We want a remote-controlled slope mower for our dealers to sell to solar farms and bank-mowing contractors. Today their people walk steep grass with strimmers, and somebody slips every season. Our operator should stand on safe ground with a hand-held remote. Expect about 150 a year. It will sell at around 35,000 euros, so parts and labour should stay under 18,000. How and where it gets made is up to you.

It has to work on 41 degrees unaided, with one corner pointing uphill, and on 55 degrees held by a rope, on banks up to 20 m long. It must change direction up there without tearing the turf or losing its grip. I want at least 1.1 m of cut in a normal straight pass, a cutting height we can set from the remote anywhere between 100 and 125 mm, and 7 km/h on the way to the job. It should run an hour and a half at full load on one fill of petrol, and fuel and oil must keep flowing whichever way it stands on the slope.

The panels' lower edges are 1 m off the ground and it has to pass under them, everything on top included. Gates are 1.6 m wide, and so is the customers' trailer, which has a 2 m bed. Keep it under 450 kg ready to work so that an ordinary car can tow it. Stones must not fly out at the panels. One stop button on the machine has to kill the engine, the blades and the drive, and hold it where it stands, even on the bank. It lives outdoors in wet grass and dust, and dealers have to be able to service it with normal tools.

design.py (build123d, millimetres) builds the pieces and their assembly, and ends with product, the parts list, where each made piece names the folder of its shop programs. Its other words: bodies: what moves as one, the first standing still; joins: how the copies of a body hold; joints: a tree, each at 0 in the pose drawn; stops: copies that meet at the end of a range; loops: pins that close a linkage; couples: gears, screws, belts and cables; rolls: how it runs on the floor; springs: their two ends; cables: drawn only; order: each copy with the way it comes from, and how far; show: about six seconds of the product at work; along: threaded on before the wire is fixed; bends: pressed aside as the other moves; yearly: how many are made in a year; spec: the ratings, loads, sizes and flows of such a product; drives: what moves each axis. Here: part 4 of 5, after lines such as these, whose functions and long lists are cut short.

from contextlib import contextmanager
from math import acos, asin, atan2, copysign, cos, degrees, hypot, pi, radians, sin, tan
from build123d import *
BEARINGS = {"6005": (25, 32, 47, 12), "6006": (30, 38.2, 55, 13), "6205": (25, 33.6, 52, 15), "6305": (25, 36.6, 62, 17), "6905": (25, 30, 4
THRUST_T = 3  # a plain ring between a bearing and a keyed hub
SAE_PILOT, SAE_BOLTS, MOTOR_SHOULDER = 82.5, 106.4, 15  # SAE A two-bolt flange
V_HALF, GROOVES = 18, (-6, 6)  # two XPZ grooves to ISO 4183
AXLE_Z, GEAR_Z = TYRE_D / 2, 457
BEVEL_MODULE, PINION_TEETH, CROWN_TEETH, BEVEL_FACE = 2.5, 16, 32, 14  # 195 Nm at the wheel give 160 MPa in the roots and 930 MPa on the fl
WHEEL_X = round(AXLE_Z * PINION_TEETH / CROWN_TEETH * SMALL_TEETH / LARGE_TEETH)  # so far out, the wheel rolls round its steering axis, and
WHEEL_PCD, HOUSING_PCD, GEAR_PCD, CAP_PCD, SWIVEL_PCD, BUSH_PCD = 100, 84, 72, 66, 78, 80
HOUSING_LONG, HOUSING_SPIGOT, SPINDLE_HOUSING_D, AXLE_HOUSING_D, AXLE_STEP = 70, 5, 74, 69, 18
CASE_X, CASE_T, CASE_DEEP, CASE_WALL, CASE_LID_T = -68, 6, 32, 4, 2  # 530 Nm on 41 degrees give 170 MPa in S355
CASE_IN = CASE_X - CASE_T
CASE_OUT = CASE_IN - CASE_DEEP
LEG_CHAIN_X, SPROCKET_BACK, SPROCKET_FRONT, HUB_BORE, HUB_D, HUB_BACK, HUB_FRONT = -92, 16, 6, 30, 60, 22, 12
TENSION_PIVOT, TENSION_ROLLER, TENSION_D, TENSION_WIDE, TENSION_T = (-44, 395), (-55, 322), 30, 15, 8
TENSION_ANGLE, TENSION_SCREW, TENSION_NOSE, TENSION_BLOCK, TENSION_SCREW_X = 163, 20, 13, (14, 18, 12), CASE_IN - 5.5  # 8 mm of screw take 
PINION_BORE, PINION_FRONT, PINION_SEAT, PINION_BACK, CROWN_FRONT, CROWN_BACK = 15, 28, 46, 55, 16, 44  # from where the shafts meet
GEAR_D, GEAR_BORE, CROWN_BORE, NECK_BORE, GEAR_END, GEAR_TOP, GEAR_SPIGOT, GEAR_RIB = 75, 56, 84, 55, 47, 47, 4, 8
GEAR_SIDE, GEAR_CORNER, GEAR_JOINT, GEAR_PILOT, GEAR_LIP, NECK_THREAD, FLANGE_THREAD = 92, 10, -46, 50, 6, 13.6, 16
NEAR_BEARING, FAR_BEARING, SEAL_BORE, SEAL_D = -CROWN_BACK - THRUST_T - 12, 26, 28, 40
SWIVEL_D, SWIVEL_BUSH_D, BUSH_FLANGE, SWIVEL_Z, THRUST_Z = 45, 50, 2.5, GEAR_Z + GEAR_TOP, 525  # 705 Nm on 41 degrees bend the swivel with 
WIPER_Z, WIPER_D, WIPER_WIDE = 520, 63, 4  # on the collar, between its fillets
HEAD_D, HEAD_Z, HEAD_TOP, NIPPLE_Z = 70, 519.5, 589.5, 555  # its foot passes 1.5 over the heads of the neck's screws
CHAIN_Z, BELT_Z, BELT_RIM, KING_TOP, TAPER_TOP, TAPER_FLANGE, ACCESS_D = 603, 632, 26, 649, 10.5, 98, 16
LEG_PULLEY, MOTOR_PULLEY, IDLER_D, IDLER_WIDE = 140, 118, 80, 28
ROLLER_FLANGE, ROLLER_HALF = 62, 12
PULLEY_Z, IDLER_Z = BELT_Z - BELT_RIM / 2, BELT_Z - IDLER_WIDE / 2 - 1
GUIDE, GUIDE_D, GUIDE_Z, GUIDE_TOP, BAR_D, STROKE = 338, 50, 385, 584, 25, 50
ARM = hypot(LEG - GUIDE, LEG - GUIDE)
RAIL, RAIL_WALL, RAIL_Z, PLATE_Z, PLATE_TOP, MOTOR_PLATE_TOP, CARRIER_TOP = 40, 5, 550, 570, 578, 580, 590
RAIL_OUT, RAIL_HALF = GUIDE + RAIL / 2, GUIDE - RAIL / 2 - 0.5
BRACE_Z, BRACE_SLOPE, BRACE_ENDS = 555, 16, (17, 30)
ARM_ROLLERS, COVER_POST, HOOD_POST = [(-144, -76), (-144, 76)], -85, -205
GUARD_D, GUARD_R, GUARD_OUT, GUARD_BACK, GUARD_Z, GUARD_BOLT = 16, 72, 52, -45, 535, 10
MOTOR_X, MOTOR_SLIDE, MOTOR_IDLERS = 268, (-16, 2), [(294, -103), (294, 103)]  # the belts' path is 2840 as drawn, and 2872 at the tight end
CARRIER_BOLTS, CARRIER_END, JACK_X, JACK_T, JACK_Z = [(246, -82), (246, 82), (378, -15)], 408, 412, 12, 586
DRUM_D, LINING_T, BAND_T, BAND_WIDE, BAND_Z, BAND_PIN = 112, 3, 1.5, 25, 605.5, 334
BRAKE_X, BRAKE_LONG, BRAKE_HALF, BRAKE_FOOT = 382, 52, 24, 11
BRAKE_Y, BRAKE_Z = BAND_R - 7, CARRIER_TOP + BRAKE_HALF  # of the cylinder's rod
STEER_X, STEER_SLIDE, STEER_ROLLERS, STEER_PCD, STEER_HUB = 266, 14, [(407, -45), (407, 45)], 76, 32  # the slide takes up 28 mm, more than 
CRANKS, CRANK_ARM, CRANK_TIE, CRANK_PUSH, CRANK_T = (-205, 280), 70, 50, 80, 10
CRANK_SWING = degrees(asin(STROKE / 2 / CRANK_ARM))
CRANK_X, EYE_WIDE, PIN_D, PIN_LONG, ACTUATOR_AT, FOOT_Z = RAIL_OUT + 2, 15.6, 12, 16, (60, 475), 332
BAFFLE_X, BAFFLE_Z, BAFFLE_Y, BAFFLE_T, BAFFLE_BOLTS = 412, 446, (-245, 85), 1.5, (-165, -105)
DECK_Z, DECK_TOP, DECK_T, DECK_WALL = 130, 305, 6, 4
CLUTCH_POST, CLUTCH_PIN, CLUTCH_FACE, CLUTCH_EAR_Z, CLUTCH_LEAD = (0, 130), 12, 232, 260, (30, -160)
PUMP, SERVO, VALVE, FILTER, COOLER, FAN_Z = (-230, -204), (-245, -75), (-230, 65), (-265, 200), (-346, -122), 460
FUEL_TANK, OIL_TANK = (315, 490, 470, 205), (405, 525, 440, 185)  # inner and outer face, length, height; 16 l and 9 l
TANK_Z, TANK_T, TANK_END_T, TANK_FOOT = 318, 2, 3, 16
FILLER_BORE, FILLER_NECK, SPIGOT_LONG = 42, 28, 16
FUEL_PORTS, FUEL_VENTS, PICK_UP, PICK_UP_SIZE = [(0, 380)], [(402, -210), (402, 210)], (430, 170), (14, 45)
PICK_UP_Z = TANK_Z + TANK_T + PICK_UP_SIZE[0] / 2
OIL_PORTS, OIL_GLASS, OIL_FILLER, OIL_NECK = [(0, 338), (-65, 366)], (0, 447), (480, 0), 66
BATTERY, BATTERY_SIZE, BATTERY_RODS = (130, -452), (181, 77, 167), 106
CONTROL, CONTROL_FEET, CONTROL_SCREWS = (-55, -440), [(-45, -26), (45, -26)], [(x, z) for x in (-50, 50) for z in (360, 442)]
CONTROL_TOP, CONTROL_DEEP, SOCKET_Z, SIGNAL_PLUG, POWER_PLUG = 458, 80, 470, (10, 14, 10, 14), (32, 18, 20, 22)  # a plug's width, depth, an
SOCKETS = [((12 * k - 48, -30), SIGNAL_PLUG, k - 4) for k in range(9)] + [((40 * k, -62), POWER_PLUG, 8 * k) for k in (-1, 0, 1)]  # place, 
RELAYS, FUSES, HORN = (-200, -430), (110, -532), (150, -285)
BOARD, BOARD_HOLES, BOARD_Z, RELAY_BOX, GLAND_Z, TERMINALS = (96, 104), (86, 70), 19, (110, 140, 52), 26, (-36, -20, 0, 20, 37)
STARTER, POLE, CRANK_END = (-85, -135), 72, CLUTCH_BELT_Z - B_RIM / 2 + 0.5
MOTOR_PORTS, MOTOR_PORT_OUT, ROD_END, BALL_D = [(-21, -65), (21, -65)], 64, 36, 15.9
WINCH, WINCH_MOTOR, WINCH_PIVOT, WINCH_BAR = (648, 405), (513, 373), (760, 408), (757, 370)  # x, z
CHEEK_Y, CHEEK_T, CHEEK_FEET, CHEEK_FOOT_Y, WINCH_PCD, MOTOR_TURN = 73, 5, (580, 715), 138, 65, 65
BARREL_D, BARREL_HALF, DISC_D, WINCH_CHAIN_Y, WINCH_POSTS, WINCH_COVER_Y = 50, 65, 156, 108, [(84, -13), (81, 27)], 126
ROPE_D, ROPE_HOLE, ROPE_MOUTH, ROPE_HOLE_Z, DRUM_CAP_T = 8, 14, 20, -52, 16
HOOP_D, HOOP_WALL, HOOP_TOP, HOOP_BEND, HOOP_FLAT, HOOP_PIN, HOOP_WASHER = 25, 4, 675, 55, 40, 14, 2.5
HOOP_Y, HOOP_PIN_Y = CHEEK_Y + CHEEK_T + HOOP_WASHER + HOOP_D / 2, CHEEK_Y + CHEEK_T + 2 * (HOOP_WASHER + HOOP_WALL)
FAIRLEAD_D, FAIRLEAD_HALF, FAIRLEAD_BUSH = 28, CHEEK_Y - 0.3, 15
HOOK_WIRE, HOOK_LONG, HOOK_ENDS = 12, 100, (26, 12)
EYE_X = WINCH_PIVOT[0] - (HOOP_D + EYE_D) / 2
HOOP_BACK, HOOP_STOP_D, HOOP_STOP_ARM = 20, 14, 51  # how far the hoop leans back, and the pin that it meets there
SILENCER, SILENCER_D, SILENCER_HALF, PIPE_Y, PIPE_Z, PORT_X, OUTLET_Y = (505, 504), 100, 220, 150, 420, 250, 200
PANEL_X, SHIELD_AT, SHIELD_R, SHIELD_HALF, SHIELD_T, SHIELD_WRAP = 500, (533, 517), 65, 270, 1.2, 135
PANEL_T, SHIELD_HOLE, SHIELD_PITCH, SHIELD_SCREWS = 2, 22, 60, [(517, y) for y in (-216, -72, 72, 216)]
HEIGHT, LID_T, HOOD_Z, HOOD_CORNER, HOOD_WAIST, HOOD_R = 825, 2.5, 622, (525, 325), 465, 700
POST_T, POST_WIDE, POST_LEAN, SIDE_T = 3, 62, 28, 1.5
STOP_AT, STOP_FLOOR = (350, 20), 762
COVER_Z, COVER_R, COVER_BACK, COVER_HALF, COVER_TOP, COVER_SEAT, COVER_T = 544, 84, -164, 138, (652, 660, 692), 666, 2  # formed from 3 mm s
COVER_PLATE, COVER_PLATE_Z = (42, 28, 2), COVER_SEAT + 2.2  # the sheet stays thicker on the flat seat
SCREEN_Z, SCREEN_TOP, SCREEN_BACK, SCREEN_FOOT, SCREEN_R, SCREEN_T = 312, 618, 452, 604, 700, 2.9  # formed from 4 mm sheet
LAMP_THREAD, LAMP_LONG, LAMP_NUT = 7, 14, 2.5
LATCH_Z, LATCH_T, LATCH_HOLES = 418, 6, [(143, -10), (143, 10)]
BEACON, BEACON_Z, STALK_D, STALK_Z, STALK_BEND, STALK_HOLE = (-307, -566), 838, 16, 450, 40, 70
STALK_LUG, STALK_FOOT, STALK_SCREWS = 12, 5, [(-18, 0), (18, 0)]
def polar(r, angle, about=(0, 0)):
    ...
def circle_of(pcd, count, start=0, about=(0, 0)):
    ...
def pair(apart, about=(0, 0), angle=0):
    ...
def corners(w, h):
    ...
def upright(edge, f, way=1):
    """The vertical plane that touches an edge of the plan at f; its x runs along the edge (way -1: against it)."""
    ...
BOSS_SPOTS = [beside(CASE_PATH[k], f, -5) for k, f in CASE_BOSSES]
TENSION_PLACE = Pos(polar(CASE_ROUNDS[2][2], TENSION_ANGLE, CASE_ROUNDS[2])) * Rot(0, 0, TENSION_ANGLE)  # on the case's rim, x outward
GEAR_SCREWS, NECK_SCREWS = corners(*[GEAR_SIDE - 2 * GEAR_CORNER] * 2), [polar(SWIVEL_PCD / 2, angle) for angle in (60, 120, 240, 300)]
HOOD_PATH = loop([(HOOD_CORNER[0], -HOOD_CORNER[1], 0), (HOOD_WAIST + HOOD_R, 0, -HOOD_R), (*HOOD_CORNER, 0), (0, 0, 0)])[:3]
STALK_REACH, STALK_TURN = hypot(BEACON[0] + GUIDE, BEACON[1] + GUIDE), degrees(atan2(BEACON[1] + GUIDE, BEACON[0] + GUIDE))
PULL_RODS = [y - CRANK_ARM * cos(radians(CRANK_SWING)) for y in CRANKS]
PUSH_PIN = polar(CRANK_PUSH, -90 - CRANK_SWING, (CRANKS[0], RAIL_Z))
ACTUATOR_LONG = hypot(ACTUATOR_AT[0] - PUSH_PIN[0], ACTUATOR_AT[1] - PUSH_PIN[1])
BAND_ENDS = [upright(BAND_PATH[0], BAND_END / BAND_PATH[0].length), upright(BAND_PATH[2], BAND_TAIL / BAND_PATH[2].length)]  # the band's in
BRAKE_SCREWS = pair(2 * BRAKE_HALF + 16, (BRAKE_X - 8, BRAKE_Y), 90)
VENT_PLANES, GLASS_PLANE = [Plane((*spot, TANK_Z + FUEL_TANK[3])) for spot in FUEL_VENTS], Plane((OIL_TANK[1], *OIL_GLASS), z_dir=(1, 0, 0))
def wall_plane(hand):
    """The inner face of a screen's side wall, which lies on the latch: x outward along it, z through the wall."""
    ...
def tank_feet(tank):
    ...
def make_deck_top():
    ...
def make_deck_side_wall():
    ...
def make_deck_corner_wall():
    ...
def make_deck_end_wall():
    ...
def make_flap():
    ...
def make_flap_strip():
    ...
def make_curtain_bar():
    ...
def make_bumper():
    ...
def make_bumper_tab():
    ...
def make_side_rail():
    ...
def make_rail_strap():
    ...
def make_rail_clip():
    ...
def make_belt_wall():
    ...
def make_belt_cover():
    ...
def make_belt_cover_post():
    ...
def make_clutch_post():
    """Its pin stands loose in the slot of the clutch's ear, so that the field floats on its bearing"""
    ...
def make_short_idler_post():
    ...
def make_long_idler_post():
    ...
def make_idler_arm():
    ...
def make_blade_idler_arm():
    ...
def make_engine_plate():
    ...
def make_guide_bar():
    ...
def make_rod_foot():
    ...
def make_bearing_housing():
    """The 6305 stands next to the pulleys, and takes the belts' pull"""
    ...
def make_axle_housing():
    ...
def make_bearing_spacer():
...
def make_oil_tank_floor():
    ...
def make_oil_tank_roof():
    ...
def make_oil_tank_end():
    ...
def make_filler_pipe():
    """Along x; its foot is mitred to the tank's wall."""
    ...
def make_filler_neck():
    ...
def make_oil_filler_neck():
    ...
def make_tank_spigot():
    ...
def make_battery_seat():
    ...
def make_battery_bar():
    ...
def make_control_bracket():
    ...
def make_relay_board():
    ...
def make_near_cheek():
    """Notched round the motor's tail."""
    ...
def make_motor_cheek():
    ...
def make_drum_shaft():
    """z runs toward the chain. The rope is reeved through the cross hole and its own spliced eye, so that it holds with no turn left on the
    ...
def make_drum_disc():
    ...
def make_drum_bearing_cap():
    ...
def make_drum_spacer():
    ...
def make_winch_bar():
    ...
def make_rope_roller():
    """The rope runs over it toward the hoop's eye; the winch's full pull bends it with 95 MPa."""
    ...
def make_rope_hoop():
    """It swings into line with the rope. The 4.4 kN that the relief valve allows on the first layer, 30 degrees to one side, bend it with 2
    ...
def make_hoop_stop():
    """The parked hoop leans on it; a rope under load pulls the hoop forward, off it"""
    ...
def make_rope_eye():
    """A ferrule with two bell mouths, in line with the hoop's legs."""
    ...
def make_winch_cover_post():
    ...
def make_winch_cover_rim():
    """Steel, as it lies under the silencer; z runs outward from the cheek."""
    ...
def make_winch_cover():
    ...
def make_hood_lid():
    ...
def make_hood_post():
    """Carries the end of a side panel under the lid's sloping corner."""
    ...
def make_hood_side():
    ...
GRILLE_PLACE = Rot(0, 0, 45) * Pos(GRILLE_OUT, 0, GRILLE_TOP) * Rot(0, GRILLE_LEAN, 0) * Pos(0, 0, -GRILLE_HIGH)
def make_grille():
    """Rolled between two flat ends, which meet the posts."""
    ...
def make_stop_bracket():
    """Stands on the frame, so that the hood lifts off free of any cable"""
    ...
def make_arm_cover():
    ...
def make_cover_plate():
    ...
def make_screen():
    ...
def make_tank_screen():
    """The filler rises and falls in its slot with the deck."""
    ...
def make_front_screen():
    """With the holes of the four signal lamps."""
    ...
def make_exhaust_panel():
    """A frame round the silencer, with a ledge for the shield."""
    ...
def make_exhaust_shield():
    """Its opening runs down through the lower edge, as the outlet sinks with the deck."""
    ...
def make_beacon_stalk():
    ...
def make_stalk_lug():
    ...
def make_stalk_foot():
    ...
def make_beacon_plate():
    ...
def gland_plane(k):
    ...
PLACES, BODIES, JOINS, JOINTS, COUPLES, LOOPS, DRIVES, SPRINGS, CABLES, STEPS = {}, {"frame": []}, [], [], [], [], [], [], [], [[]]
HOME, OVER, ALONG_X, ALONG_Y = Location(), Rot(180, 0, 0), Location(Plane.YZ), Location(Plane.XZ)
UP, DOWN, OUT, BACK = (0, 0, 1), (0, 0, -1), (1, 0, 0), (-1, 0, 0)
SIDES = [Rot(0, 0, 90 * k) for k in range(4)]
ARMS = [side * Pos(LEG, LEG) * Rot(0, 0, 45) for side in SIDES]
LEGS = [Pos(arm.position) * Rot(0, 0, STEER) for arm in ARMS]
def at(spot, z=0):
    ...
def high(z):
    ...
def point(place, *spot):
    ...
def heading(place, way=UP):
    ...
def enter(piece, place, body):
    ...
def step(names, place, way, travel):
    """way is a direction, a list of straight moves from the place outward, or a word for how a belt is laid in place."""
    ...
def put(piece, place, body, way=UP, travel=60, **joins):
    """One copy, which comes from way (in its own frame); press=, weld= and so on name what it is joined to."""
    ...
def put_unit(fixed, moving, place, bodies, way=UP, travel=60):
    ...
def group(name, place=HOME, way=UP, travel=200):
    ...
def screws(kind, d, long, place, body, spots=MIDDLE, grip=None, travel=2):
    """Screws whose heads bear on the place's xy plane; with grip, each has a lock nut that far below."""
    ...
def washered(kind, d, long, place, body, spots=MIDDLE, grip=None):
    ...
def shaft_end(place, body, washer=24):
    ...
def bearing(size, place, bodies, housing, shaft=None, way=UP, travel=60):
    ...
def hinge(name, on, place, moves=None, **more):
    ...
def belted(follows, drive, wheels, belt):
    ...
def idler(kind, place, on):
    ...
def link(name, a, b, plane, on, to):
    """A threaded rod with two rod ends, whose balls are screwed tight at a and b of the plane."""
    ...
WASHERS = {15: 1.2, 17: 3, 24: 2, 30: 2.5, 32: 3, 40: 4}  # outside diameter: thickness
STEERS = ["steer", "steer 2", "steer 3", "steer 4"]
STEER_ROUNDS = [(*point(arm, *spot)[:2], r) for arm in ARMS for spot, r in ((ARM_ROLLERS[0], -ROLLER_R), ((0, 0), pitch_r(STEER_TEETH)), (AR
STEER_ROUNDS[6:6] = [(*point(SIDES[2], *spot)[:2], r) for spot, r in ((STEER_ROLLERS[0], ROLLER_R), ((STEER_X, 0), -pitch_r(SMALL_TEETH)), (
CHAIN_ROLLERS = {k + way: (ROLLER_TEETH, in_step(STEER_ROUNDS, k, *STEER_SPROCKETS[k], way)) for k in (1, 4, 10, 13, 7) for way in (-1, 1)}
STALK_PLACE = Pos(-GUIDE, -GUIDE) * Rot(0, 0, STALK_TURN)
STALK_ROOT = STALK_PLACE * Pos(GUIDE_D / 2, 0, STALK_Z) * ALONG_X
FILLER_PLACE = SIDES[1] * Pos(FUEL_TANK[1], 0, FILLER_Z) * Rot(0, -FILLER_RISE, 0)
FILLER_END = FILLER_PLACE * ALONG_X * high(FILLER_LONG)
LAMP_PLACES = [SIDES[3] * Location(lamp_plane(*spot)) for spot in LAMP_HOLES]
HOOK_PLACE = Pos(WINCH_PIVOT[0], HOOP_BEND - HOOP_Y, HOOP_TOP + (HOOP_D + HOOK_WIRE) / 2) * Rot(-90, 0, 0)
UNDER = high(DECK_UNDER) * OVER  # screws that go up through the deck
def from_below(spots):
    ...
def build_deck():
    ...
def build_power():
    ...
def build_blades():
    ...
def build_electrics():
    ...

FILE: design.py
def build_tank(name, tank, ports, others, fittings, side):
    """ports lie in the inner wall, others are planes on the roof and the outer wall; fittings names what is screwed into each."""
    near, far, long, tall = tank
    low, upper = [side * Pos(near, y, z) * Rot(0, -90, 0) for y, z in ports], [side * Location(plane) for plane in others]
    with group(name.lower(), side, (1, 0, 0.15), 400):
        floor = put(f"{name} floor", side, "deck")
        for place in low:
            put("Tank spigot", place, "deck", weld=floor)
        roof = put(f"{name} roof", side, "deck", weld=floor)
        for place in upper:
            put("Tank spigot", place, "deck", weld=roof)
        for turn in (0, 180):
            put(f"{name} end", side * Pos((near + far) / 2, 0) * Rot(0, 0, turn) * Pos(0, long / 2), "deck", (0, 1, 0), weld=[floor, roof])
        if tank == FUEL_TANK:
            put("Filler neck", FILLER_END, "deck", weld=put("Filler pipe", FILLER_PLACE, "deck", OUT, weld=roof))
            put("Fuel pick-up", side * at(PICK_UP, PICK_UP_Z), "deck", [(0, ports[0][0] - PICK_UP[1], ports[0][1] - PICK_UP_Z), (-200, 0, 0)], rests=floor)
        else:
            neck = side * at(OIL_FILLER, TANK_Z + tall)
            put("Oil filler neck", neck, "deck", weld=roof)
            put("Filler cap", neck * high(OIL_NECK), "deck")
        for fitting, place in zip(fittings, low + upper):
            put(fitting, place * high(SPIGOT_LONG), "deck")
    screws("Cap screw", 6, 20, side * UNDER, "deck", tank_feet(tank), DECK_T + TANK_END_T)


def build_winch():
    across = lambda spot, y=0: Pos(spot[0], y, spot[1]) * Rot(-90, 0, 0)  # z along +y
    drum, motor, pivot, outside = across(WINCH), across(WINCH_MOTOR, CHEEK_Y), across(WINCH_PIVOT), CHEEK_Y + CHEEK_T
    cover = drum * high(outside) * Rot(0, 0, degrees(atan2(WINCH[1] - WINCH_MOTOR[1], WINCH_MOTOR[0] - WINCH[0])))
    hinge("winch", "deck", drum, "drum")
    hinge("winch motor", "deck", motor)
    with group("winch", HOME, (1, 0, 0.3), 250):
        with group("drum"):
            shaft = put("Drum shaft", drum, "drum")
            for flip in (HOME, OVER):
                put("Drum disc", drum * flip * high(BARREL_HALF), "drum", weld=shaft)
            put("Rope", drum, "drum", "wound", linked=shaft)
        for name, flip, hand in (("Motor cheek", HOME, 1), ("Near cheek", OVER, -1)):
            with group(name.lower(), HOME, (0, hand, 0), 60):
                plate = put(name, HOME, "deck")
                for spot in WINCH_POSTS * (hand > 0):
                    put("Winch cover post", cover * at(spot), "deck", weld=plate)
                if hand < 0:
                    rest = polar((HOOP_D + HOOP_STOP_D) / 2, 180 + HOOP_BACK, polar(HOOP_STOP_ARM, 90 + HOOP_BACK, WINCH_PIVOT))
                    put("Hoop stop", across(rest) * flip * high(outside), "deck", weld=plate)
            with group(name.lower() + " bearing", drum * flip, UP, 50):
                cap = put("Drum bearing cap", drum * flip * high(CHEEK_Y), "deck")
                bearing("6005", drum * flip * high(CHEEK_Y), ("deck", "drum"), cap, shaft, DOWN)
            screws("Button screw", 5, 16, drum * flip * high(CHEEK_Y + DRUM_CAP_T), "deck", circle_of(WINCH_PCD, 6))
            if hand > 0:
                turned = motor * Rot(0, 0, 180 - MOTOR_TURN)
                by = [enter("Winch motor", turned, "deck"), enter("Winch motor shaft", motor, "winch motor")]
                step(by, motor, DOWN, 60)
                for spot in pair(SAE_BOLTS, angle=90):
                    put("Washer M12", turned * at(spot, CHEEK_T), "deck", travel=10)
                screws("Cap screw", 12, 40, turned * high(-14) * OVER, "deck", pair(SAE_BOLTS, angle=90), 14 + CHEEK_T + 2.5, 185)
        put("Drum spacer", drum * high(CHEEK_Y + 12), "drum")
        put("End key 8x7x20", drum * high(WINCH_CHAIN_Y + SPROCKET_FRONT - 0.5) * OVER, "drum", OUT, 10)
        wheels = [put("Winch sprocket", across(WINCH_MOTOR, WINCH_CHAIN_Y), "winch motor"), put("Large sprocket", drum * high(WINCH_CHAIN_Y), "drum", press=shaft)]
        shaft_end(across(WINCH_MOTOR, WINCH_CHAIN_Y + SPROCKET_FRONT), "winch motor", 32)
        shaft_end(drum * high(WINCH_CHAIN_Y + SPROCKET_FRONT), "drum", 32)
        belted("winch motor", "winch", wheels, put("Winch chain", ALONG_Y * high(-WINCH_CHAIN_Y), "deck", "wound"))
        with group("winch cover", cover, UP, 60):
            rim = put("Winch cover rim", cover, "deck")
            put("Winch cover", cover * high(WINCH_COVER_Y - outside), "deck", weld=rim)
        screws("Button screw", 5, 12, cover * high(WINCH_COVER_Y - outside + COVER_T), "deck", WINCH_POSTS)
        put("Winch bar", across(WINCH_BAR), "deck", OUT)
        put("Rod M8x180", across(WINCH_BAR, 90), "deck", travel=180)
        for flip in (HOME, OVER):
            put("Lock nut M8", across(WINCH_BAR) * flip * high(outside), "deck", travel=20)
        with group(hinge("rope roller", "deck", pivot), pivot, OUT):
            roller = put("Rope roller", pivot, "rope roller")
            for flip in (HOME, OVER):
                put("Rope roller bush", pivot * flip * high(FAIRLEAD_HALF - FAIRLEAD_BUSH), "rope roller", press=roller)
        hoop = Pos(WINCH_PIVOT[0], 0, WINCH_PIVOT[1]) * ALONG_X
        with group("rope hoop", hoop):
            tube_name = put("Rope hoop", hoop, "hoop")
            put("Rope eye", Pos(EYE_X, 0, HOOP_TOP), "hoop", BACK, weld=tube_name)
            step([enter("Snap hook", HOOK_PLACE, "hoop")], HOME, DOWN, 260)  # parked on the hoop
            STEPS[-1][-1]["turn"] = {"at": [WINCH_PIVOT[0], HOOP_BEND - HOOP_Y, HOOP_TOP - HOOP_BEND], "axis": [1, 0, 0], "angle": 90}
            JOINS.append(["Snap hook-1", tube_name, "linked"])
        for flip in (HOME, OVER):
            washer = put("Nylon washer M14", pivot * flip * high(outside), "deck", OUT, 40)
        put("Hoop pin", pivot * high(0.5 - HOOP_PIN_Y), "deck", DOWN, 2 * HOOP_PIN_Y)
        for flip in (HOME, OVER):
            put("Nylon washer M14", pivot * flip * high(HOOP_PIN_Y - HOOP_WASHER), "deck")
            shaft_end(pivot * flip * high(HOOP_PIN_Y), "deck")
    screws("Cap screw", 8, 25, UNDER, "deck", [(x, s * CHEEK_FOOT_Y) for x in CHEEK_FEET for s in (-1, 1)], DECK_T + CHEEK_T)
    hinge("hoop", "deck", pivot, range=[-HOOP_BACK, 142], holds_by=[washer, tube_name])  # the pin's end screws squeeze the nylon washers
    DRIVES.append({"joint": "winch", "by": by, "rated": 125, "peak": 125, "speed": 1500, "brake": True})  # 52 Nm x 36 / 14, where the relief valve opens; the motor's spring brake holds 257 Nm here, and 55 degrees ask 185


def build_frame():
    with group("wheel frame", travel=400):
        tubes = []
        for k, (side, arm) in enumerate(zip(SIDES, ARMS)):
            with group(f"arm {k + 1}", arm, OUT):
                guide = put("Guide tube", arm * Pos(-ARM, 0), "frame")
                brace = put("Arm brace", arm * high(BRACE_Z) * Rot(0, -BRACE_SLOPE, 0), "frame", OUT, weld=guide)
                head = put("Steering head", arm, "frame", OUT, weld=brace)
                put("Guard plate", arm, "frame", OUT, weld=head)
                plate = put("Arm plate", arm, "frame", weld=[guide, head])
                put("Cover post", arm * Pos(COVER_POST, 0, PLATE_TOP), "frame", weld=plate)
                put("Hood pillar", arm * Pos(HOOD_POST, 0, PLATE_TOP), "frame", weld=plate)
                put("Latch", side * Location(wall_plane(1)), "frame", OUT, weld=guide)
                put("Latch", side * SIDES[1] * Location(wall_plane(-1)), "frame", OUT, weld=guide)
            tubes.append(guide)
            put("Lift rail" if k % 2 else "Frame rail", side * Pos(0, GUIDE, RAIL_Z), "frame", DOWN, 60, weld=[guide, f"Guide tube-{(k + 1) % 4 + 1}"])
        put("Steering plate", SIDES[2], "frame", weld="Lift rail-1")
        for k in (1, 2):
            plate = put("Motor plate", SIDES[2 * k - 1], "frame", weld=f"Frame rail-{k}")
            put("Jack lug", SIDES[2 * k - 1] * ALONG_X * high(JACK_X), "frame", (0, 1, 0), weld=plate)
            put("Actuator lug", SIDES[2 * k % 4] * ALONG_X * at(ACTUATOR_AT, RAIL_OUT), "frame", weld=f"Lift rail-{k}")
        put("Stalk lug", STALK_ROOT, "frame", weld=tubes[2])
        stop = at(STOP_AT, STOP_FLOOR) * SIDES[1]
        put("Stop bracket", stop, "frame", weld="Lift rail-2")
        put_unit("Stop switch", "Stop button", stop, ("frame", "frame"))
        screws("Cap screw", 5, 16, stop * high(-5) * OVER, "frame", pair(40, angle=90))
        for k, arm in enumerate(ARMS):
            for low, top, x, name, seat in ((GUIDE_Z, GUIDE_TOP, -ARM, "Guide bush", tubes[k]), (THRUST_Z + BUSH_FLANGE, HEAD_TOP, 0, "Swivel bush", f"Steering head-{k + 1}")):
                put(name, arm * Pos(x, 0, low) * OVER, "frame", press=seat)
                put(name, arm * Pos(x, 0, top), "frame", press=seat)
            put("Wiper", arm * high(WIPER_Z), "frame", DOWN, press=seat)
            put("Grease nipple", arm * Pos(HEAD_D / 2, 0, NIPPLE_Z) * ALONG_X, "frame")
            put("Guard hoop", arm * high(GUARD_Z), "frame", OUT, 150)
            screws("Cap screw", 6, 20, arm * high(GUARD_Z - GUARD_D / 2 - 6) * OVER, "frame", pair(2 * GUARD_R, (GUARD_BOLT, 0), 90))
        for k, side in enumerate(SIDES[::2], 1):
            build_lift(k, side * ALONG_X)
        put("Heat baffle", HOME, "frame", OUT, 120)
        screws("Hex bolt", 6, 50, high(PLATE_Z + BAFFLE_T), "frame", [(GUIDE, y) for y in BAFFLE_BOLTS], RAIL + BAFFLE_T)
        for k, side in enumerate(SIDES[1::2], 1):
            build_travel_motor(k, side)
        build_rollers()
        motor = Pos(-STEER_X, 0, PLATE_Z) * SIDES[2]
        by = put_unit("Steering motor", "Steering motor shaft", motor, ("frame", hinge("steering motor", "frame", motor)), DOWN)
        washered("Cap screw", 8, 25, motor * high(PLATE_TOP - PLATE_Z), "frame", circle_of(STEER_PCD, 4, 45))
        put("Small sprocket", motor * high(CHAIN_Z - PLATE_Z), "steering motor")
        shaft_end(motor * high(CHAIN_Z + SPROCKET_FRONT - PLATE_Z), "steering motor")
        # 65 Nm at 26 rpm x 34 / 10, less the rollers' drag; on 41 degrees the bushes ask 118 Nm and the tyres 50. The worm is its brake
        DRIVES.append({"joint": "steer", "by": by, "rated": 195, "peak": 255, "speed": 46, "brake": True})
    for spot in corners(2 * GUIDE, 2 * GUIDE):
        washer = shaft_end(at(spot, GUIDE_TOP + 2 + STROKE), "deck", 32)
    for k, side in enumerate(SIDES[::2], 1):
        for j, y in zip("ab", PULL_RODS):
            link(f"pull rod {k}{j}", (y, RAIL_Z + STROKE / 2), (y, FOOT_Z), side * ALONG_X * high(CRANK_X + CRANK_T), f"crank {k}{j}", "deck")
    return [{"joint": "lift", "at": 0, "between": ["Stop collar-1", "Guide bush-1"]}, {"joint": "lift", "at": -STROKE, "between": [washer, "Guide bush-2"]}]


def build_travel_motor(k, side):
    """Motor, pulley and brake on their carrier."""
    motor, anchor = Pos(point(side, MOTOR_X, 0, MOTOR_PLATE_TOP)) * Rot(0, 0, 90), side * Location(BAND_ENDS[1])
    shaft = hinge(f"travel motor {k}", "frame", motor)
    with group(f"motor carrier {k}"):
        put("Band anchor", anchor, "frame", (0, 1, 0), weld=put("Motor carrier", side, "frame"))
    with group(f"brake band {k}", travel=60):
        strap = put("Brake band", side, "frame")
        put("Brake lining", side * Pos(MOTOR_X, 0, BAND_Z), "frame", glue=strap)
    pulled, anchored = [side * Location(end) * Pos(0, BAND_Z, BAND_T) for end in BAND_ENDS]
    screws("Hex bolt", 8, 12, anchored, "frame")
    washered("Hex bolt", 10, 35, side * high(CARRIER_TOP), "frame", CARRIER_BOLTS, CARRIER_TOP - PLATE_Z)
    jack = side * Pos(JACK_X + JACK_T, 0, JACK_Z) * ALONG_X
    with group(f"jack screw {k}", jack, UP, 20):
        put("Hex bolt M8x40", side * Pos(CARRIER_END + 40, 0, JACK_Z) * ALONG_X, "frame")
        put("Nut M8", jack, "frame", DOWN, 25)
    put_unit("Orbital motor", "Orbital motor shaft", motor, ("frame", shaft), DOWN)
    screws("Cap screw", 12, 25, motor * high(-14) * OVER, "frame", pair(SAE_BOLTS, angle=90))
    put_unit("Brake cylinder", "Brake rod", side, ("frame", "frame"))
    screws("Cap screw", 8, 20, side * high(CARRIER_TOP + BRAKE_FOOT), "frame", BRAKE_SCREWS)
    screws("Hex bolt", 8, 12, pulled, "frame")
    put("Motor pulley", motor * high(BELT_Z - MOTOR_PLATE_TOP), shaft)
    shaft_end(motor * high(MOTOR_SHOULDER + 26), shaft, 32)


def build_lift(k, face):
    """Two cranks on the rail, tied together and pushed by one actuator."""
    for j, y in zip("ab", CRANKS):
        pivot = face * Pos(y, RAIL_Z, RAIL_OUT)
        put("Rail sleeve", pivot * OVER, "frame", DOWN)
        put("Washer 8x24", pivot * OVER * high(RAIL), "frame", travel=10)
        put("Crank sleeve", pivot, "frame")
        put("Lift crank", pivot * high(CRANK_X - RAIL_OUT) * Rot(0, 0, -CRANK_SWING), hinge(f"crank {k}{j}", "frame", pivot), travel=15)
        put("Washer 8x24", pivot * high(CRANK_T + 2.2), "frame", travel=10)
        screws("Hex bolt", 8, 70, pivot * high(CRANK_T + 4.2), "frame", grip=RAIL + CRANK_T + 6.2)
    ties = [polar(CRANK_TIE, -90 - CRANK_SWING, (y, RAIL_Z)) for y in CRANKS]
    link(f"tie rod {k}", *from_below(ties), face * high(CRANK_X) * OVER, f"crank {k}a", f"crank {k}b")
    pins = face * high(CRANK_X + CRANK_T)
    line = pins * at(ACTUATOR_AT, PIN_LONG / 2) * Rot(0, 0, degrees(atan2(PUSH_PIN[1] - ACTUATOR_AT[1], PUSH_PIN[0] - ACTUATOR_AT[0])))
    case, rod = hinge(f"actuator {k}", "frame", line), f"actuator rod {k}"
    JOINTS.append({"name": rod, "type": "slide", "on": case, "moves": rod, "at": point(line), "axis": heading(line, OUT)})
    put("Washer 8x24", pins * at(ACTUATOR_AT, -2), "frame", travel=10)
    by = put_unit("Actuator", "Actuator rod", line, (case, rod), travel=30)
    for spot, body, long, grip in ((ACTUATOR_AT, "frame", 40, PIN_LONG + 2 + CRANK_T), (PUSH_PIN, f"crank {k}a", 30, None)):
        put("Actuator sleeve", pins * at(spot), body, travel=20)
        washered("Hex bolt", 8, long, pins * at(spot, PIN_LONG), body, grip=grip)
    LOOPS.append({"between": [rod, f"crank {k}a"], "at": point(line, ACTUATOR_LONG, 0, 0), "axis": heading(line)})
    if k == 1:
        DRIVES.append({"joint": "lift", "by": by, "rated": 3400, "peak": 3400, "speed": 8, "brake": True})

def build_leg(k, leg):
    body = hinge(STEERS[k - 1], "frame", leg * high(THRUST_Z), f"leg {k}")
    case, apex = leg * ALONG_X, leg * high(GEAR_Z)
    cross, axle = case * Pos(0, GEAR_Z), case * Pos(0, AXLE_Z)
    king, lay, wheel = hinge(f"king shaft {k}", body, apex), hinge(f"cross shaft {k}", body, cross), hinge(f"wheel {k}", body, axle)
    with group(body, leg, DOWN, 160):
        put("Gear case", apex, body)
        put("Foot O-ring", cross * high(GEAR_JOINT) * OVER, body, travel=10)
        put("Cap O-ring", cross * high(GEAR_END), body, travel=10)
        put("Neck O-ring", leg * high(SWIVEL_Z), body, travel=10)
        with group(lay, cross, DOWN, 100):
            foot = put("Gear foot", cross, body)
            inner = bearing("6005", cross * high(NEAR_BEARING), (body, lay), foot)[1]
            put("Shaft seal", cross * high(CASE_X - GEAR_SPIGOT + 1), body, DOWN, press=foot)
            shaft = put("Cross shaft", cross * high(LEG_CHAIN_X) * OVER, lay, UP, 120, press=inner)
            put("Thrust ring", cross * high(-CROWN_BACK - THRUST_T), lay, travel=90)
            put("Key 8x7x28", cross * high(-(CROWN_FRONT + CROWN_BACK) / 2), lay, [(5, 0, 0), (0, 0, 100)])
            crown = put("Crown wheel", cross * OVER, lay, DOWN, 90)
            put("Gear spacer", cross * high(-CROWN_FRONT), lay)
            outer = bearing("6005", cross * high(FAR_BEARING), (body, lay), None, shaft)[0]
            shaft_end(cross * high(FAR_BEARING + 12), lay, 32)
        put("Gear cap", cross, body, travel=30, press=outer)
        screws("Cap screw", 5, 16, cross * high(GEAR_END + 6), body, circle_of(CAP_PCD, 4))
        screws("Cap screw", 8, 25, cross * high(CASE_X + 11) * OVER, body, GEAR_SCREWS)
        with group(king, leg, UP, 60):
            swivel = put("Swivel tube", leg, body)
            with group(f"pinion {k}", leg, DOWN, 170):
                put("King shaft", leg, king)
                put("End key 5x5x25", apex * high(PINION_FRONT + 0.5), king, OUT, 5)
                with group(f"pinion bearing {k}", leg, DOWN, 40):  # pressed on by its inner ring, with the pinion on the anvil
                    pinion = put("Bevel pinion", apex, king)
                    outer = bearing("6905", apex * high(PINION_SEAT), (body, king), None, pinion)[0]
                washered("Button screw", 6, 16, apex * high(PINION_FRONT) * OVER, king)
            JOINS.append([outer, swivel, "glue"])  # the teeth hide the outer ring from a press, so it slides in with oil-proof, medium-strength anaerobic retaining compound
        screws("Cap screw", 6, 20, leg * high(SWIVEL_Z + 8), body, NECK_SCREWS)
        with group(f"chain case {k}", case, DOWN, 60):
            plate = put("Case plate", case, body)
            block = put("Tension block", case * TENSION_PLACE, body, DOWN, weld=plate)
            rim = put("Case rim", case, body, DOWN, weld=[plate, block])
            for spot in BOSS_SPOTS:
                put("Case boss", case * at(spot, CASE_OUT), body, DOWN, weld=rim)
        screws("Cap screw", 8, 20, cross * high(CASE_IN) * OVER, body, circle_of(GEAR_PCD, 4, 45))
        seat = axle * high(CASE_X)
        with group(f"axle {k}", axle, UP, 60):
            housing = put("Axle housing", seat, body)
            rings = [bearing("6205", seat * high(-HOUSING_SPIGOT), (body, wheel), housing, way=DOWN)[1]]
            put("Axle spacer", seat, wheel, travel=70)
            rings.append(bearing("6006", seat * high(HOUSING_LONG - BEARINGS["6006"][3]), (body, wheel), housing)[1])
            stub = put("Axle", axle, wheel, UP, 110, press=rings)
        screws("Cap screw", 8, 16, axle * high(CASE_IN) * OVER, body, circle_of(HOUSING_PCD, 4, 45))
        put("Thrust ring", seat * high(-HOUSING_SPIGOT) * OVER, wheel)
        put("End key 8x7x20", axle * high(LEG_CHAIN_X - SPROCKET_FRONT + 0.5), wheel, OUT, 8)
        large = put("Large sprocket", axle * high(LEG_CHAIN_X) * OVER, wheel, press=stub)
        shaft_end(axle * high(LEG_CHAIN_X - SPROCKET_FRONT) * OVER, wheel, 32)
        put("Tension arm", case, body, DOWN)
        screws("Hex bolt", 10, 16, case * at(TENSION_PIVOT, CASE_X), body)
        put(f"Set screw M8x{TENSION_SCREW}", case * TENSION_PLACE * high(TENSION_SCREW_X) * ALONG_X, body, travel=27)
        roller = case * at(TENSION_ROLLER, LEG_CHAIN_X) * OVER
        put("Washer 10x30", roller * high(-TENSION_WIDE / 2 - WASHERS[30]), body)
        idler("Track roller", roller, body)
        screws("Button screw", 10, 25, roller * high(TENSION_WIDE / 2), body)
        chain = put("Leg chain", case * high(LEG_CHAIN_X), body, "wound")
        put("Case lid", case, body, DOWN)
        screws("Button screw", 5, 12, case * high(CASE_OUT - CASE_LID_T) * OVER, body, from_below(BOSS_SPOTS))
        hub = axle * high(WHEEL_X)
        put("End key 8x7x25", hub * high(HUB_FRONT - 0.5) * OVER, wheel, OUT, 8)
        put("Wheel hub", hub, wheel, press=stub)
        put("Washer 10x40", hub * high(HUB_FRONT), wheel, travel=10)
        screws("Hex bolt", 10, 25, hub * high(HUB_FRONT + WASHERS[40]), wheel)
        put_unit("Wheel rim", "Tyre", hub, (wheel, wheel), travel=150)
        screws("Hex bolt", 10, 16, hub * high(4), wheel, circle_of(WHEEL_PCD, 4, 45))
    sprocket_name = put("Steering sprocket", leg * high(CHAIN_Z), body)
    put("Taper bush", leg * high(CHAIN_Z), body, clamp=swivel)
    put("End key 6x6x14", leg * high(KING_TOP - 0.5) * OVER, king, OUT, 10)
    with group(f"leg pulley {k}", travel=60):
        pulley = put("Leg pulley", leg * high(BELT_Z), king)
        bearing("6006", leg * high(PULLEY_Z), (king, body), pulley, swivel, DOWN)
    shaft_end(leg * high(KING_TOP), king, 32)

    side = (k + 1) // 2
    ratio = CROWN_TEETH / PINION_TEETH
    train = [(wheel, large, lay, shaft, {"belt": chain}), (lay, crown, king, pinion, {"ratio": ratio if k % 2 else 1 / ratio}),
             (king, pulley, f"travel motor {side}", f"Motor pulley-{side}", {"belt": f"Travel belt-{2 * side}"})]
    for slow, slow_copy, fast, fast_copy, how in train:
        COUPLES.append({"follows": fast, "drive": slow, "between": [fast_copy, slow_copy], **how} if k % 2 else {"follows": slow, "drive": fast, "between": [slow_copy, fast_copy], **how})
    # Each motor gives 52 Nm, 74 at most, to two wheels through 140 / 118, 32 / 16 and 36 / 10; 88% arrive. Each of its two belts pulls 440 N, and is set to 400 N a strand.
    if k % 2:
        DRIVES.append({"joint": wheel, "by": [f"Orbital motor-{side}", f"Orbital motor shaft-{side}"], "rated": 195, "peak": 275, "speed": 630, "brake": True, "with": "steer"})
    if k > 1:
        belted(STEERS[k - 1], "steer", (sprocket_name, "Steering sprocket-1"), "Steering chain-1")


def build_rollers():
    top = IDLER_Z + IDLER_WIDE + 2
    for j, (k, (_, turn)) in enumerate(CHAIN_ROLLERS.items(), 1):
        place = at(STEER_ROUNDS[k])
        roller = place * high(CHAIN_Z) * Rot(0, 0, turn)
        put("Roller post", place, "frame")
        body = hinge(f"chain roller {j}", "frame", roller)
        with group(body, travel=60):
            put("Roller bush", roller * high(-ROLLER_HALF), body, DOWN, press=put("Chain roller", roller, body))
        if abs(place.position.Y) > abs(place.position.X):
            idler("Idler", place * high(BELT_Z), "frame")
            screws("Hex bolt", 10, 90, place * high(top), "frame", grip=top - PLATE_Z)
        else:
            washered("Hex bolt", 10, 65, place * high(IDLER_Z), "frame", grip=IDLER_Z - PLATE_Z)
    for place in [side * at(spot) for side in SIDES[1::2] for spot in MOTOR_IDLERS]:
        put("Idler spacer", place * high(MOTOR_PLATE_TOP), "frame")
        idler("Idler", place * high(BELT_Z), "frame")
        put("Washer 10x30", place * high(PLATE_Z) * OVER, "frame", travel=10)
        screws("Hex bolt", 10, 100, place * high(top), "frame", grip=top - PLATE_Z + WASHERS[30])


def build_chain_and_belts():
    chain = put("Steering chain", high(CHAIN_Z), "frame", "wound")
    COUPLES.append({"follows": "steering motor", "drive": "steer", "between": ["Small sprocket-1", "Steering sprocket-1"], "belt": chain, "crossed": True})
    for j, k in enumerate(CHAIN_ROLLERS, 1):
        COUPLES.append({"follows": f"chain roller {j}", "drive": "steer", "between": [f"Chain roller-{j}", "Steering sprocket-1"], "belt": chain, "crossed": STEER_ROUNDS[k][2] < 0})
    for side in SIDES[1::2]:
        for z in GROOVES:
            put("Travel belt", side * high(BELT_Z + z), "frame", "wound")
    for k, leg in enumerate(LEGS, 1):  # each wheel is set against a straightedge, and its bush is then drawn tight
        screws("Button screw", 8, 20, leg * high(CHAIN_Z + TAPER_TOP), f"leg {k}", pair(BUSH_PCD, angle=90), travel=35)


def build_covers():
    """The hood lifts off by itself; with it in place, the arm covers and then the screens draw out sideways."""
    with group("exhaust guard", HOME, (0.25, 0, 1), 400):
        put("Exhaust panel", HOME, "frame")
        put("Exhaust shield", HOME, "frame", OUT)
        screws("Cap screw", 5, 12, high(SHIELD_AT[1] + SHIELD_R), "frame", SHIELD_SCREWS, SHIELD_T + PANEL_T)
    with group("beacon", STALK_PLACE, OUT):
        stalk = put("Beacon stalk", STALK_PLACE, "frame")
        put("Stalk foot", STALK_ROOT * high(STALK_LUG), "frame", DOWN, weld=stalk)
        put("Beacon plate", at(BEACON, BEACON_Z), "frame", weld=stalk)
        put("Lead bush", STALK_PLACE * Pos(GUIDE_D / 2 + STALK_HOLE, 0, STALK_Z - STALK_D / 2), "frame", DOWN, 10, press=stalk)
        put("Beacon", at(BEACON, BEACON_Z + 3), "frame")
        screws("Button screw", 5, 12, at(BEACON, BEACON_Z) * OVER, "frame", pair(50))
    screws("Cap screw", 6, 16, STALK_ROOT * high(STALK_LUG + STALK_FOOT), "frame", STALK_SCREWS)
    with group("hood", travel=300):
        lid, posts = put("Hood lid", HOME, "frame"), []
        for side in SIDES:
            faces = upright(HOOD_PATH[0], 0).offset(-POST_T / 2), upright(HOOD_PATH[2], 1, -1).offset(POST_T / 2)
            posts += [put("Hood post", side * Location(face), "frame", (0, -1, 0), weld=lid) for face in faces]
            put("Hood side", side, "frame", DOWN, 210, weld=[lid, *posts[-2:]])
        for k, side in enumerate(SIDES):
            put("Grille", side * GRILLE_PLACE, "frame", BACK, 20, weld=[posts[2 * k + 1], posts[(2 * k + 2) % 8]])
    screws("Button screw", 8, 16, high(HEIGHT), "frame", [point(arm, HOOD_POST, 0) for arm in ARMS])
    for k, side in enumerate(SIDES):
        if k == 3:
            with group("front screen", side, (1, 0.17, 0.02), 400):
                screen = put("Front screen", side, "frame")
                for colour, place in zip(("Green", "Green", "Green", "Red"), LAMP_PLACES):
                    put(f"{colour} lamp", place, "frame", travel=20)
                    put("Lamp nut", place * high(-SCREEN_T) * OVER, "frame", travel=LAMP_LONG)
        elif k:
            put(("Tank screen", "Screen")[k - 1], side, "frame", (1, 0, 0.02), 400)
        for hand in (1, -1):
            washered("Button screw", 5, 10, side * Location(wall_plane(hand)) * high(SCREEN_T if k else PANEL_T), "frame", LATCH_HOLES)
    for arm in ARMS:
        seat = arm * Pos(COVER_POST, 0, COVER_PLATE_Z) * SIDES[1]
        put("Arm cover", arm, "frame", OUT, 300)
        put("Cover plate", seat, "frame", travel=15)
        screws("Button screw", 6, 16, seat * high(COVER_PLATE[2]), "frame")
    put("Fuel cap", FILLER_END * high(FILLER_NECK), "deck", travel=20)


JOINTS.append({"name": "lift", "type": "slide", "on": "frame", "moves": "deck", "at": [GUIDE, GUIDE, RAIL_Z], "axis": [0, 0, 1], "range": [-STROKE, 0]})
build_deck()
build_power()
build_electrics()
build_tank("Fuel tank", FUEL_TANK, FUEL_PORTS, VENT_PLANES, ["Fuel fitting", "Tank vent", "Tank vent"], SIDES[1])
put("Silencer", HOME, "deck", OUT, 400)
for y in (PIPE_Y, -PIPE_Y):
    screws("Hex bolt", 8, 20, Pos(PORT_X + 6, y, PIPE_Z) * ALONG_X, "deck", pair(56))
build_winch()
STOPS = [*build_frame(), {"joint": "hoop", "at": -HOOP_BACK, "between": ["Rope hoop-1", "Hoop stop-1"]}]
build_tank("Oil tank", OIL_TANK, OIL_PORTS, [GLASS_PLANE], ["Banjo fitting", "Hose fitting", "Sight glass"], SIDES[2])
build_blades()
for k, leg in enumerate(LEGS, 1):
    build_leg(k, leg)
build_chain_and_belts()
build_covers()


# ---------------------------------------------------------------- hoses, cables and the rope

HOSE, WINCH_HOSE, RED = 17, 14, "#c8322a plastic"  # sizes 10 and 8


def lay(d, *way, finish="black rubber"):
    """Straight runs, and bends of three diameters' radius or more. It begins on the deck; a name among the points hands it on to that body."""
    body, spots = "deck", []
    for item in way:
        body, spots = (item, spots) if isinstance(item, str) else (body, [*spots, (body, Vector(item))])
    runs = [(b - a).normalized() for (_, a), (_, b) in zip(spots, spots[1:])]
    through = [(*spots[0], runs[0])]
    for (body, corner), before, after in zip(spots[1:], runs, runs[1:]):
        back = 3.1 * d * tan(radians(before.get_angle(after)) / 2)
        through += [(body, corner - before * back, before), (body, corner + after * back, after)]
    through.append((*spots[-1], runs[-1]))
    CABLES.append({"d": d, "finish": finish, "through": [[body, [round(v, 2) for v in spot], [round(v, 4) for v in run]] for body, spot, run in through]})


def socket(k, z):
    """Up from the control unit's socket k, to z."""
    spot, size, _ = SOCKETS[k]
    return [point(at(CONTROL), *spot, height) for height in (SOCKET_Z + size[3], z)]


def gland(k):
    return point(at(FUSES, DECK_TOP) * Location(gland_plane(k)))


def motor_port(side, k):
    return -MOTOR_PORT_OUT, side * (MOTOR_X + MOTOR_PORTS[k][0]), MOTOR_PLATE_TOP + MOTOR_PORTS[k][1]


def terminal(k, out=90):
    """From the relay board's terminal k out through its grommet."""
    return [(RELAYS[0] + TERMINALS[k], RELAYS[1] + y, DECK_TOP + GLAND_Z) for y in (BOARD[1] / 2 - 6, out)]


def lay_hoses():
    lay(HOSE, (-377, 45, 338), (-377, 200, 338), (-303, 200, 338))  # tank to filter
    lay(HOSE, (-288, 162, 338), (-288, PUMP[1] + 10, 338))  # filter to charge pump
    lay(HOSE, (-275, 65, 366), (-359, 65, 366))  # return
    for x in (-250, -222):  # the closed loop, pump to manifold
        lay(HOSE, (x, PUMP[1] + 43, 425), (x, 15, 425))
    lay(WINCH_HOSE, (-245, PUMP[1] - 43, 432), (-245, -292, 432), (-340, -292, 432), (-340, COOLER[1] - 65, 432))  # the pump's case drain, to the cooler
    lay(WINCH_HOSE, (-340, COOLER[1] + 65, 385), (-340, 35, 385), (-275, 35, 385))  # and on to the manifold's return
    lay(HOSE, (-200, 115, 425), (-200, 190, 425), "frame", (-150, *motor_port(1, 0)[1:]), motor_port(1, 0))
    lay(HOSE, (-200, 115, 385), (-200, 270, 385), "frame", (-170, *motor_port(1, 1)[1:]), motor_port(1, 1))
    lay(HOSE, (-197, 15, 425), (-197, -40, 425), (-150, -150, 425), "frame", (-150, *motor_port(-1, 0)[1:]), motor_port(-1, 0))
    lay(HOSE, (-197, 15, 392), (-197, -60, 392), (-150, -140, 392), (-150, -289, 400), "frame", (-150, *motor_port(-1, 1)[1:]), motor_port(-1, 1))
    # to the winch; under the silencer they wear fire sleeves, which are left off
    lay(WINCH_HOSE, (473, -1.5, 415), (473, -115, 415), (265.5, -115, 318), (265.5, 148, 318), (-128, 148, 318), (-128, 40, 318), (-185, 40, 318))
    lay(WINCH_HOSE, (455, -1.5, 377), (455, -70, 377), (294.5, -70, 318), (294.5, 177, 318), (-30, 177, 318), (-140, 177, 345), (-140, 85, 345), (-185, 85, 345))
    port, y = BRAKE_Y + BRAKE_HALF, BRAKE_X + 14  # from the brake valve to the brakes
    lay(8, (-255, 100, 445), (-255, 100, 485), (-300, 250, 490), "frame", (-262, y, 450), (-262, y, 585), (-120, y, BRAKE_Z), (-port, y, BRAKE_Z))
    lay(8, (-255, 35, 445), (-255, 35, 475), (-304, -60, 470), (-304, -270, 470), "frame", (-255, -y, 485), (-255, -y, 544), (120, -y, 544), (120, -y, BRAKE_Z), (port, -y, BRAKE_Z))
    lay(10, (0, 269, 380), (0, 215, 380), (-60, 185, 450), (-60, 118, 450))  # fuel
    lay(7, (0, 331, 380), (0, 352, 380), (-PICK_UP[1], 380, PICK_UP_Z), (-PICK_UP[1], PICK_UP[0], PICK_UP_Z))  # the pick-up's FKM hose, long enough for all four corners


def lay_cables():
    plus, minus, y, top = BATTERY[0] - POLE, BATTERY[0] + POLE, BATTERY[1], DECK_TOP + BATTERY_SIZE[2] + 14
    lay(8, (plus, y, top), (plus, y, 518), (plus, -194, 480), (-62, -194, 480), (-72, -171, 480), finish=RED)
    lay(8, (minus, y, top), (minus, y, 515), (minus, -390, 515), (110, -190, 370), (62, -108, 370))
    lay(6, (plus, y - 18, 479), (plus, -525, 479), (75, FUSES[1], 420), gland(0), finish=RED)
    lay(6, (minus, y - 18, 479), (minus, -520, 479), (145, FUSES[1], 420), gland(1))
    lay(10, *socket(11, 526), (95, FUSES[1], 526), gland(2))  # supply of the steering
    lay(7, *socket(10, 540), (128, FUSES[1], 540), gland(3))  # supply of the control unit's other drivers
    lay(6, *terminal(0), (-236, -308, 315), (-135, -308, 315), (-135, FUSES[1], 315), gland(5))  # supply of the relay board
    lay(6, *terminal(1, 106), (-80, -324, 331), (30, -200, 331), (*CLUTCH_LEAD, 331), (*CLUTCH_LEAD, 250), (14, -73.7, 250))  # clutch
    lay(6, *terminal(2), (-200, -340, 400), (-170, -470, 510), *socket(0, 510)[::-1])  # the relays' inputs
    lay(6, *terminal(3), (-167, -340, 372), (-165, -130, 372), (-203, -75, 350), (-203, -35, 350))  # skid valve
    lay(4, (-208, -20, 369), (-208, -20, 383), (-252, -20, 383), (-252, -20, 369))  # on to the winch valve
    lay(6, *terminal(4), (-110, -340, 380), (*STARTER, 380), (*STARTER, 415))  # starter solenoid
    lay(3, *socket(1, 528), (-240, -470, 528), (-290, -360, 388), "frame", *[point(STALK_PLACE, *p) for p in STALK_LEAD])  # beacon
    lay(10, *socket(9, 532), (-205, -502, 508), (-215, -350, 490), "frame", (30 - STEER_X, -280, 530), (30 - STEER_X, -190, 530))  # steering motor
    lay(5, *socket(2, 503), (-100, -400, 495), (-235, -325, 455), "frame", (-275, -290, 495), (-324, -240, 495), (-324, 70, 495), (-310, 130, 505), (-340, 130, 519), "actuator 2", (-380, 130, 519), (-380, 90, 512))
    lay(5, *socket(3, 503), (-61, -410, 503), (-140, -335, 450), (-170, -305, 440), (-166, -150, 447), (-236, SERVO[1], 447), (-236, SERVO[1], 403))  # pump servo
    lay(8, *socket(4, 512), (-49, -400, 512), (10, -330, 395), (10, -168, 395), (10, -168, 485), (10, -136, 485))  # engine
    lay(4, *socket(5, 500), (-37, -420, 500), (20, -390, 440), (HORN[0], -350, 318), (HORN[0], HORN[1] - 25, 318))  # horn
    lay(5, *socket(6, 512), (-25, -405, 512), (60, -375, 480), (200, -320, 500), "frame", (300, -240, 519), (300, -130, 519), "actuator 1", (380, -130, 519), (380, -90, 512))
    lay(5, *socket(7, 504), (-13, -435, 504), (-13, -425, 440), (-100, -320, 440), (-128, -215, 450), (-150, -110, 475), (-210, 20, 470), (-210, 51, 470))  # brake valve
    lay(5, gland(4), (112, FUSES[1], 500), (160, -400, 500), (270, -375, 440), "frame", (290, -285, 500), (290, -285, 715), (290, STOP_AT[1], 715), (*STOP_AT, 715), (*STOP_AT, STOP_FLOOR))  # stop switch
    lay(6, gland(6), (245, FUSES[1], 345), (245, -380, 345), (90, -230, 420), (24, -185, 420), (24, -185, 485), (24, -136, 485))  # charging and ignition stop
    lay(5, gland(7), (-145, FUSES[1], 335), (-145, -510, 370), (-268, -400, 370), (-290, -300, 320), (-335, -250, 330), (-335, COOLER[1] - 65, 330))  # the cooler's fan
    for k, place in enumerate(LAMP_PLACES):  # signal lamps, two cores each
        x, y, z = point(place, 0, 0, -LAMP_LONG - 14)
        lay(3, *socket(8, 500), (30, -500, 500), (160, -520, 500 + 3 * k), "frame", (x, y, 440), (x, y, z), point(place, 0, 0, -LAMP_LONG))


STALK_LEAD = [(GUIDE_D / 2 + 6, 0, LATCH_Z - 26), (GUIDE_D / 2 + STALK_HOLE, 0, LATCH_Z - 20), (GUIDE_D / 2 + STALK_HOLE, 0, STALK_Z + 4),
              *[(x, 0, z) for x, z in (polar(STALK_BEND + 0.7, 22.5 * k - 78.75, (STALK_REACH - STALK_BEND, STALK_Z + STALK_BEND)) for k in range(4))], (STALK_REACH, 0, BEACON_Z + 3)]
lay_hoses()
lay_cables()
lay(ROPE_D, (710, 0, 428), "hoop", (EYE_X, 0, HOOP_TOP - 40), (EYE_X, 0, HOOP_TOP + 38), (WINCH_PIVOT[0] + 37, 0, HOOP_TOP + 38), (WINCH_PIVOT[0] + 44, 10, 526),
    point(HOOK_PLACE, 0, HOOK_LONG + 67, 0), point(HOOK_PLACE, 0, HOOK_LONG + HOOK_WIRE / 2, 0), finish=RED)


def copies(name, piece):
    return [place * piece for place in PLACES[name]]


if __name__ == "__main__":
    assembly = Compound(children=[
        *copies("Deck top", make_deck_top()),  # Deck top
        *copies("Deck side wall", make_deck_side_wall()),  # Deck side wall
        *copies("Deck corner wall", make_deck_corner_wall()),  # Deck corner wall
        *copies("Deck end wall", make_deck_end_wall()),  # Deck end wall
        *copies("Flap", make_flap()),  # Flap
        *copies("Curtain bar", make_curtain_bar()),  # Curtain bar
        *copies("Tension block", make_tension_block()),  # Tension block
        *copies("Rail sleeve", make_rail_sleeve()),  # Rail sleeve
        *copies("Idler spacer", make_idler_spacer()),  # Idler spacer
        *copies("Flap strip", make_flap_strip()),  # Flap strip
        *copies("Bumper", make_bumper()),  # Bumper
        *copies("Bumper tab", make_bumper_tab()),  # Bumper tab
        *copies("Side rail", make_side_rail()),  # Side rail
        *copies("Rail strap", make_rail_strap()),  # Rail strap
        *copies("Belt wall", make_belt_wall()),  # Belt wall
        *copies("Belt cover", make_belt_cover()),  # Belt cover
        *copies("Belt cover post", make_belt_cover_post()),  # Belt cover post
        *copies("Clutch post", make_clutch_post()),  # Clutch post
        *copies("Short idler post", make_short_idler_post()),  # Short idler post
        *copies("Long idler post", make_long_idler_post()),  # Long idler post
        *copies("Engine plate", make_engine_plate()),  # Engine plate
        *copies("Guide bar", make_guide_bar()),  # Guide bar
        *copies("Rod foot", make_rod_foot()),  # Rod foot
        *copies("Bearing housing", make_bearing_housing()),  # Bearing housing
        *copies("Bearing spacer", make_bearing_spacer()),  # Bearing spacer
        *copies("Pulley spacer", make_pulley_spacer()),  # Pulley spacer
        *copies("Spindle", make_spindle()),  # Spindle
        *copies("Blade pulley", make_blade_pulley()),  # Blade pulley
        *copies("Driven pulley", make_driven_pulley()),  # Driven pulley
        *copies("Engine pulley", make_engine_pulley()),  # Engine pulley
        *copies("Pump pulley half", make_pump_pulley_half()),  # Pump pulley half
        *copies("Blade hub", make_blade_hub()),  # Blade hub
        *copies("Blade", make_blade()),  # Blade
        *copies("Case plate", make_case_plate()),  # Case plate
        *copies("Case rim", make_case_rim()),  # Case rim
        *copies("Case boss", make_case_boss()),  # Case boss
        *copies("Case lid", make_case_lid()),  # Case lid
        *copies("Tension arm", make_tension_arm()),  # Tension arm
        *copies("Gear case", make_gear_case()),  # Gear case
        *copies("Gear cap", make_gear_cap()),  # Gear cap
        *copies("Cross shaft", make_cross_shaft()),  # Cross shaft
        *copies("Gear spacer", make_gear_spacer()),  # Gear spacer
        *copies("Swivel tube", make_swivel_tube()),  # Swivel tube
        *copies("King shaft", make_king_shaft()),  # King shaft
        *copies("Axle", make_axle()),  # Axle
        *copies("Wheel hub", make_wheel_hub()),  # Wheel hub
        *copies("Small sprocket", make_small_sprocket()),  # Small sprocket
        *copies("Large sprocket", make_large_sprocket()),  # Large sprocket
        *copies("Winch sprocket", make_winch_sprocket()),  # Winch sprocket
        *copies("Steering sprocket", make_steering_sprocket()),  # Steering sprocket
        *copies("Leg pulley", make_leg_pulley()),  # Leg pulley
        *copies("Guide tube", make_guide_tube()),  # Guide tube
        *copies("Steering head", make_steering_head()),  # Steering head
        *copies("Frame rail", make_frame_rail()),  # Frame rail
        *copies("Lift rail", make_lift_rail()),  # Lift rail
        *copies("Arm brace", make_arm_brace()),  # Arm brace
        *copies("Arm plate", make_arm_plate()),  # Arm plate
        *copies("Guard plate", make_guard_plate()),  # Guard plate
        *copies("Guard hoop", make_guard_hoop()),  # Guard hoop
        *copies("Motor plate", make_motor_plate()),  # Motor plate
        *copies("Steering plate", make_steering_plate()),  # Steering plate
        *copies("Cover post", make_cover_post()),  # Cover post
        *copies("Hood pillar", make_hood_pillar()),  # Hood pillar
        *copies("Latch", make_latch()),  # Latch
        *copies("Roller post", make_roller_post()),  # Roller post
        *copies("Chain roller", make_chain_roller()),  # Chain roller
        *copies("Motor pulley", make_motor_pulley()),  # Motor pulley
        *copies("Brake band", make_brake_band()),  # Brake band
        *copies("Lift crank", make_lift_crank()),  # Lift crank
        *copies("Crank sleeve", make_crank_sleeve()),  # Crank sleeve
        *copies("Actuator lug", make_actuator_lug()),  # Actuator lug
        *copies("Pump lever", make_pump_lever()),  # Pump lever
        *copies("Fuel tank floor", make_fuel_tank_floor()),  # Fuel tank floor
        *copies("Fuel tank roof", make_fuel_tank_roof()),  # Fuel tank roof
        *copies("Fuel tank end", make_fuel_tank_end()),  # Fuel tank end
        *copies("Oil tank floor", make_oil_tank_floor()),  # Oil tank floor
        *copies("Oil tank roof", make_oil_tank_roof()),  # Oil tank roof

        *copies("Oil tank end", make_oil_tank_end()),  # Oil tank end
        *copies("Filler neck", make_filler_neck()),  # Filler neck
        *copies("Tank spigot", make_tank_spigot()),  # Tank spigot
        *copies("Battery seat", make_battery_seat()),  # Battery seat
        *copies("Battery bar", make_battery_bar()),  # Battery bar
        *copies("Control bracket", make_control_bracket()),  # Control bracket
        *copies("Relay board", make_relay_board()),  # Relay board
        *copies("Near cheek", make_near_cheek()),  # Near cheek
        *copies("Hoop stop", make_hoop_stop()),  # Hoop stop
        *copies("Motor cheek", make_motor_cheek()),  # Motor cheek
        *copies("Drum shaft", make_drum_shaft()),  # Drum shaft
        *copies("Drum disc", make_drum_disc()),  # Drum disc
        *copies("Drum bearing cap", make_drum_bearing_cap()),  # Drum bearing cap
        *copies("Drum spacer", make_drum_spacer()),  # Drum spacer
        *copies("Winch bar", make_winch_bar()),  # Winch bar
        *copies("Rope hoop", make_rope_hoop()),  # Rope hoop
        *copies("Rope eye", make_rope_eye()),  # Rope eye
        *copies("Winch cover post", make_winch_cover_post()),  # Winch cover post
        *copies("Winch cover", make_winch_cover()),  # Winch cover
        *copies("Winch cover rim", make_winch_cover_rim()),  # Winch cover rim
        *copies("Hood lid", make_hood_lid()),  # Hood lid
        *copies("Hood post", make_hood_post()),  # Hood post
        *copies("Hood side", make_hood_side()),  # Hood side
        *copies("Grille", make_grille()),  # Grille
        *copies("Stop bracket", make_stop_bracket()),  # Stop bracket
        *copies("Arm cover", make_arm_cover()),  # Arm cover
        *copies("Screen", make_screen()),  # Screen
        *copies("Exhaust panel", make_exhaust_panel()),  # Exhaust panel
        *copies("Exhaust shield", make_exhaust_shield()),  # Exhaust shield
        *copies("Beacon stalk", make_beacon_stalk()),  # Beacon stalk
        *copies("Beacon plate", make_beacon_plate()),  # Beacon plate
        *copies("Stalk foot", make_stalk_foot()),  # Stalk foot
        *copies("Stalk lug", make_stalk_lug()),  # Stalk lug
        *copies("Front screen", make_front_screen()),  # Front screen
        *copies("Tank screen", make_tank_screen()),  # Tank screen
        *copies("Cover plate", make_cover_plate()),  # Cover plate
        *copies("Rail clip", make_rail_clip()),  # Rail clip
        *copies("Idler arm", make_idler_arm()),  # Idler arm
        *copies("Thrust ring", make_thrust_ring()),  # Thrust ring
        *copies("Spindle cap", make_spindle_cap()),  # Spindle cap
        *copies("Gear foot", make_gear_foot()),  # Gear foot
        *copies("Motor carrier", make_motor_carrier()),  # Motor carrier
        *copies("Band anchor", make_band_anchor()),  # Band anchor
        *copies("Jack lug", make_jack_lug()),  # Jack lug
        *copies("Actuator sleeve", make_actuator_sleeve()),  # Actuator sleeve
        *copies("Heat baffle", make_heat_baffle()),  # Heat baffle
        *copies("Filler pipe", make_filler_pipe()),  # Filler pipe
        *copies("Oil filler neck", make_oil_filler_neck()),  # Oil filler neck
        *copies("Axle housing", make_axle_housing()),  # Axle housing
        *copies("Axle spacer", make_axle_spacer()),  # Axle spacer
        *copies("Blade idler arm", make_blade_idler_arm()),  # Blade idler arm
        *copies("Rope roller", make_rope_roller()),  # Rope roller
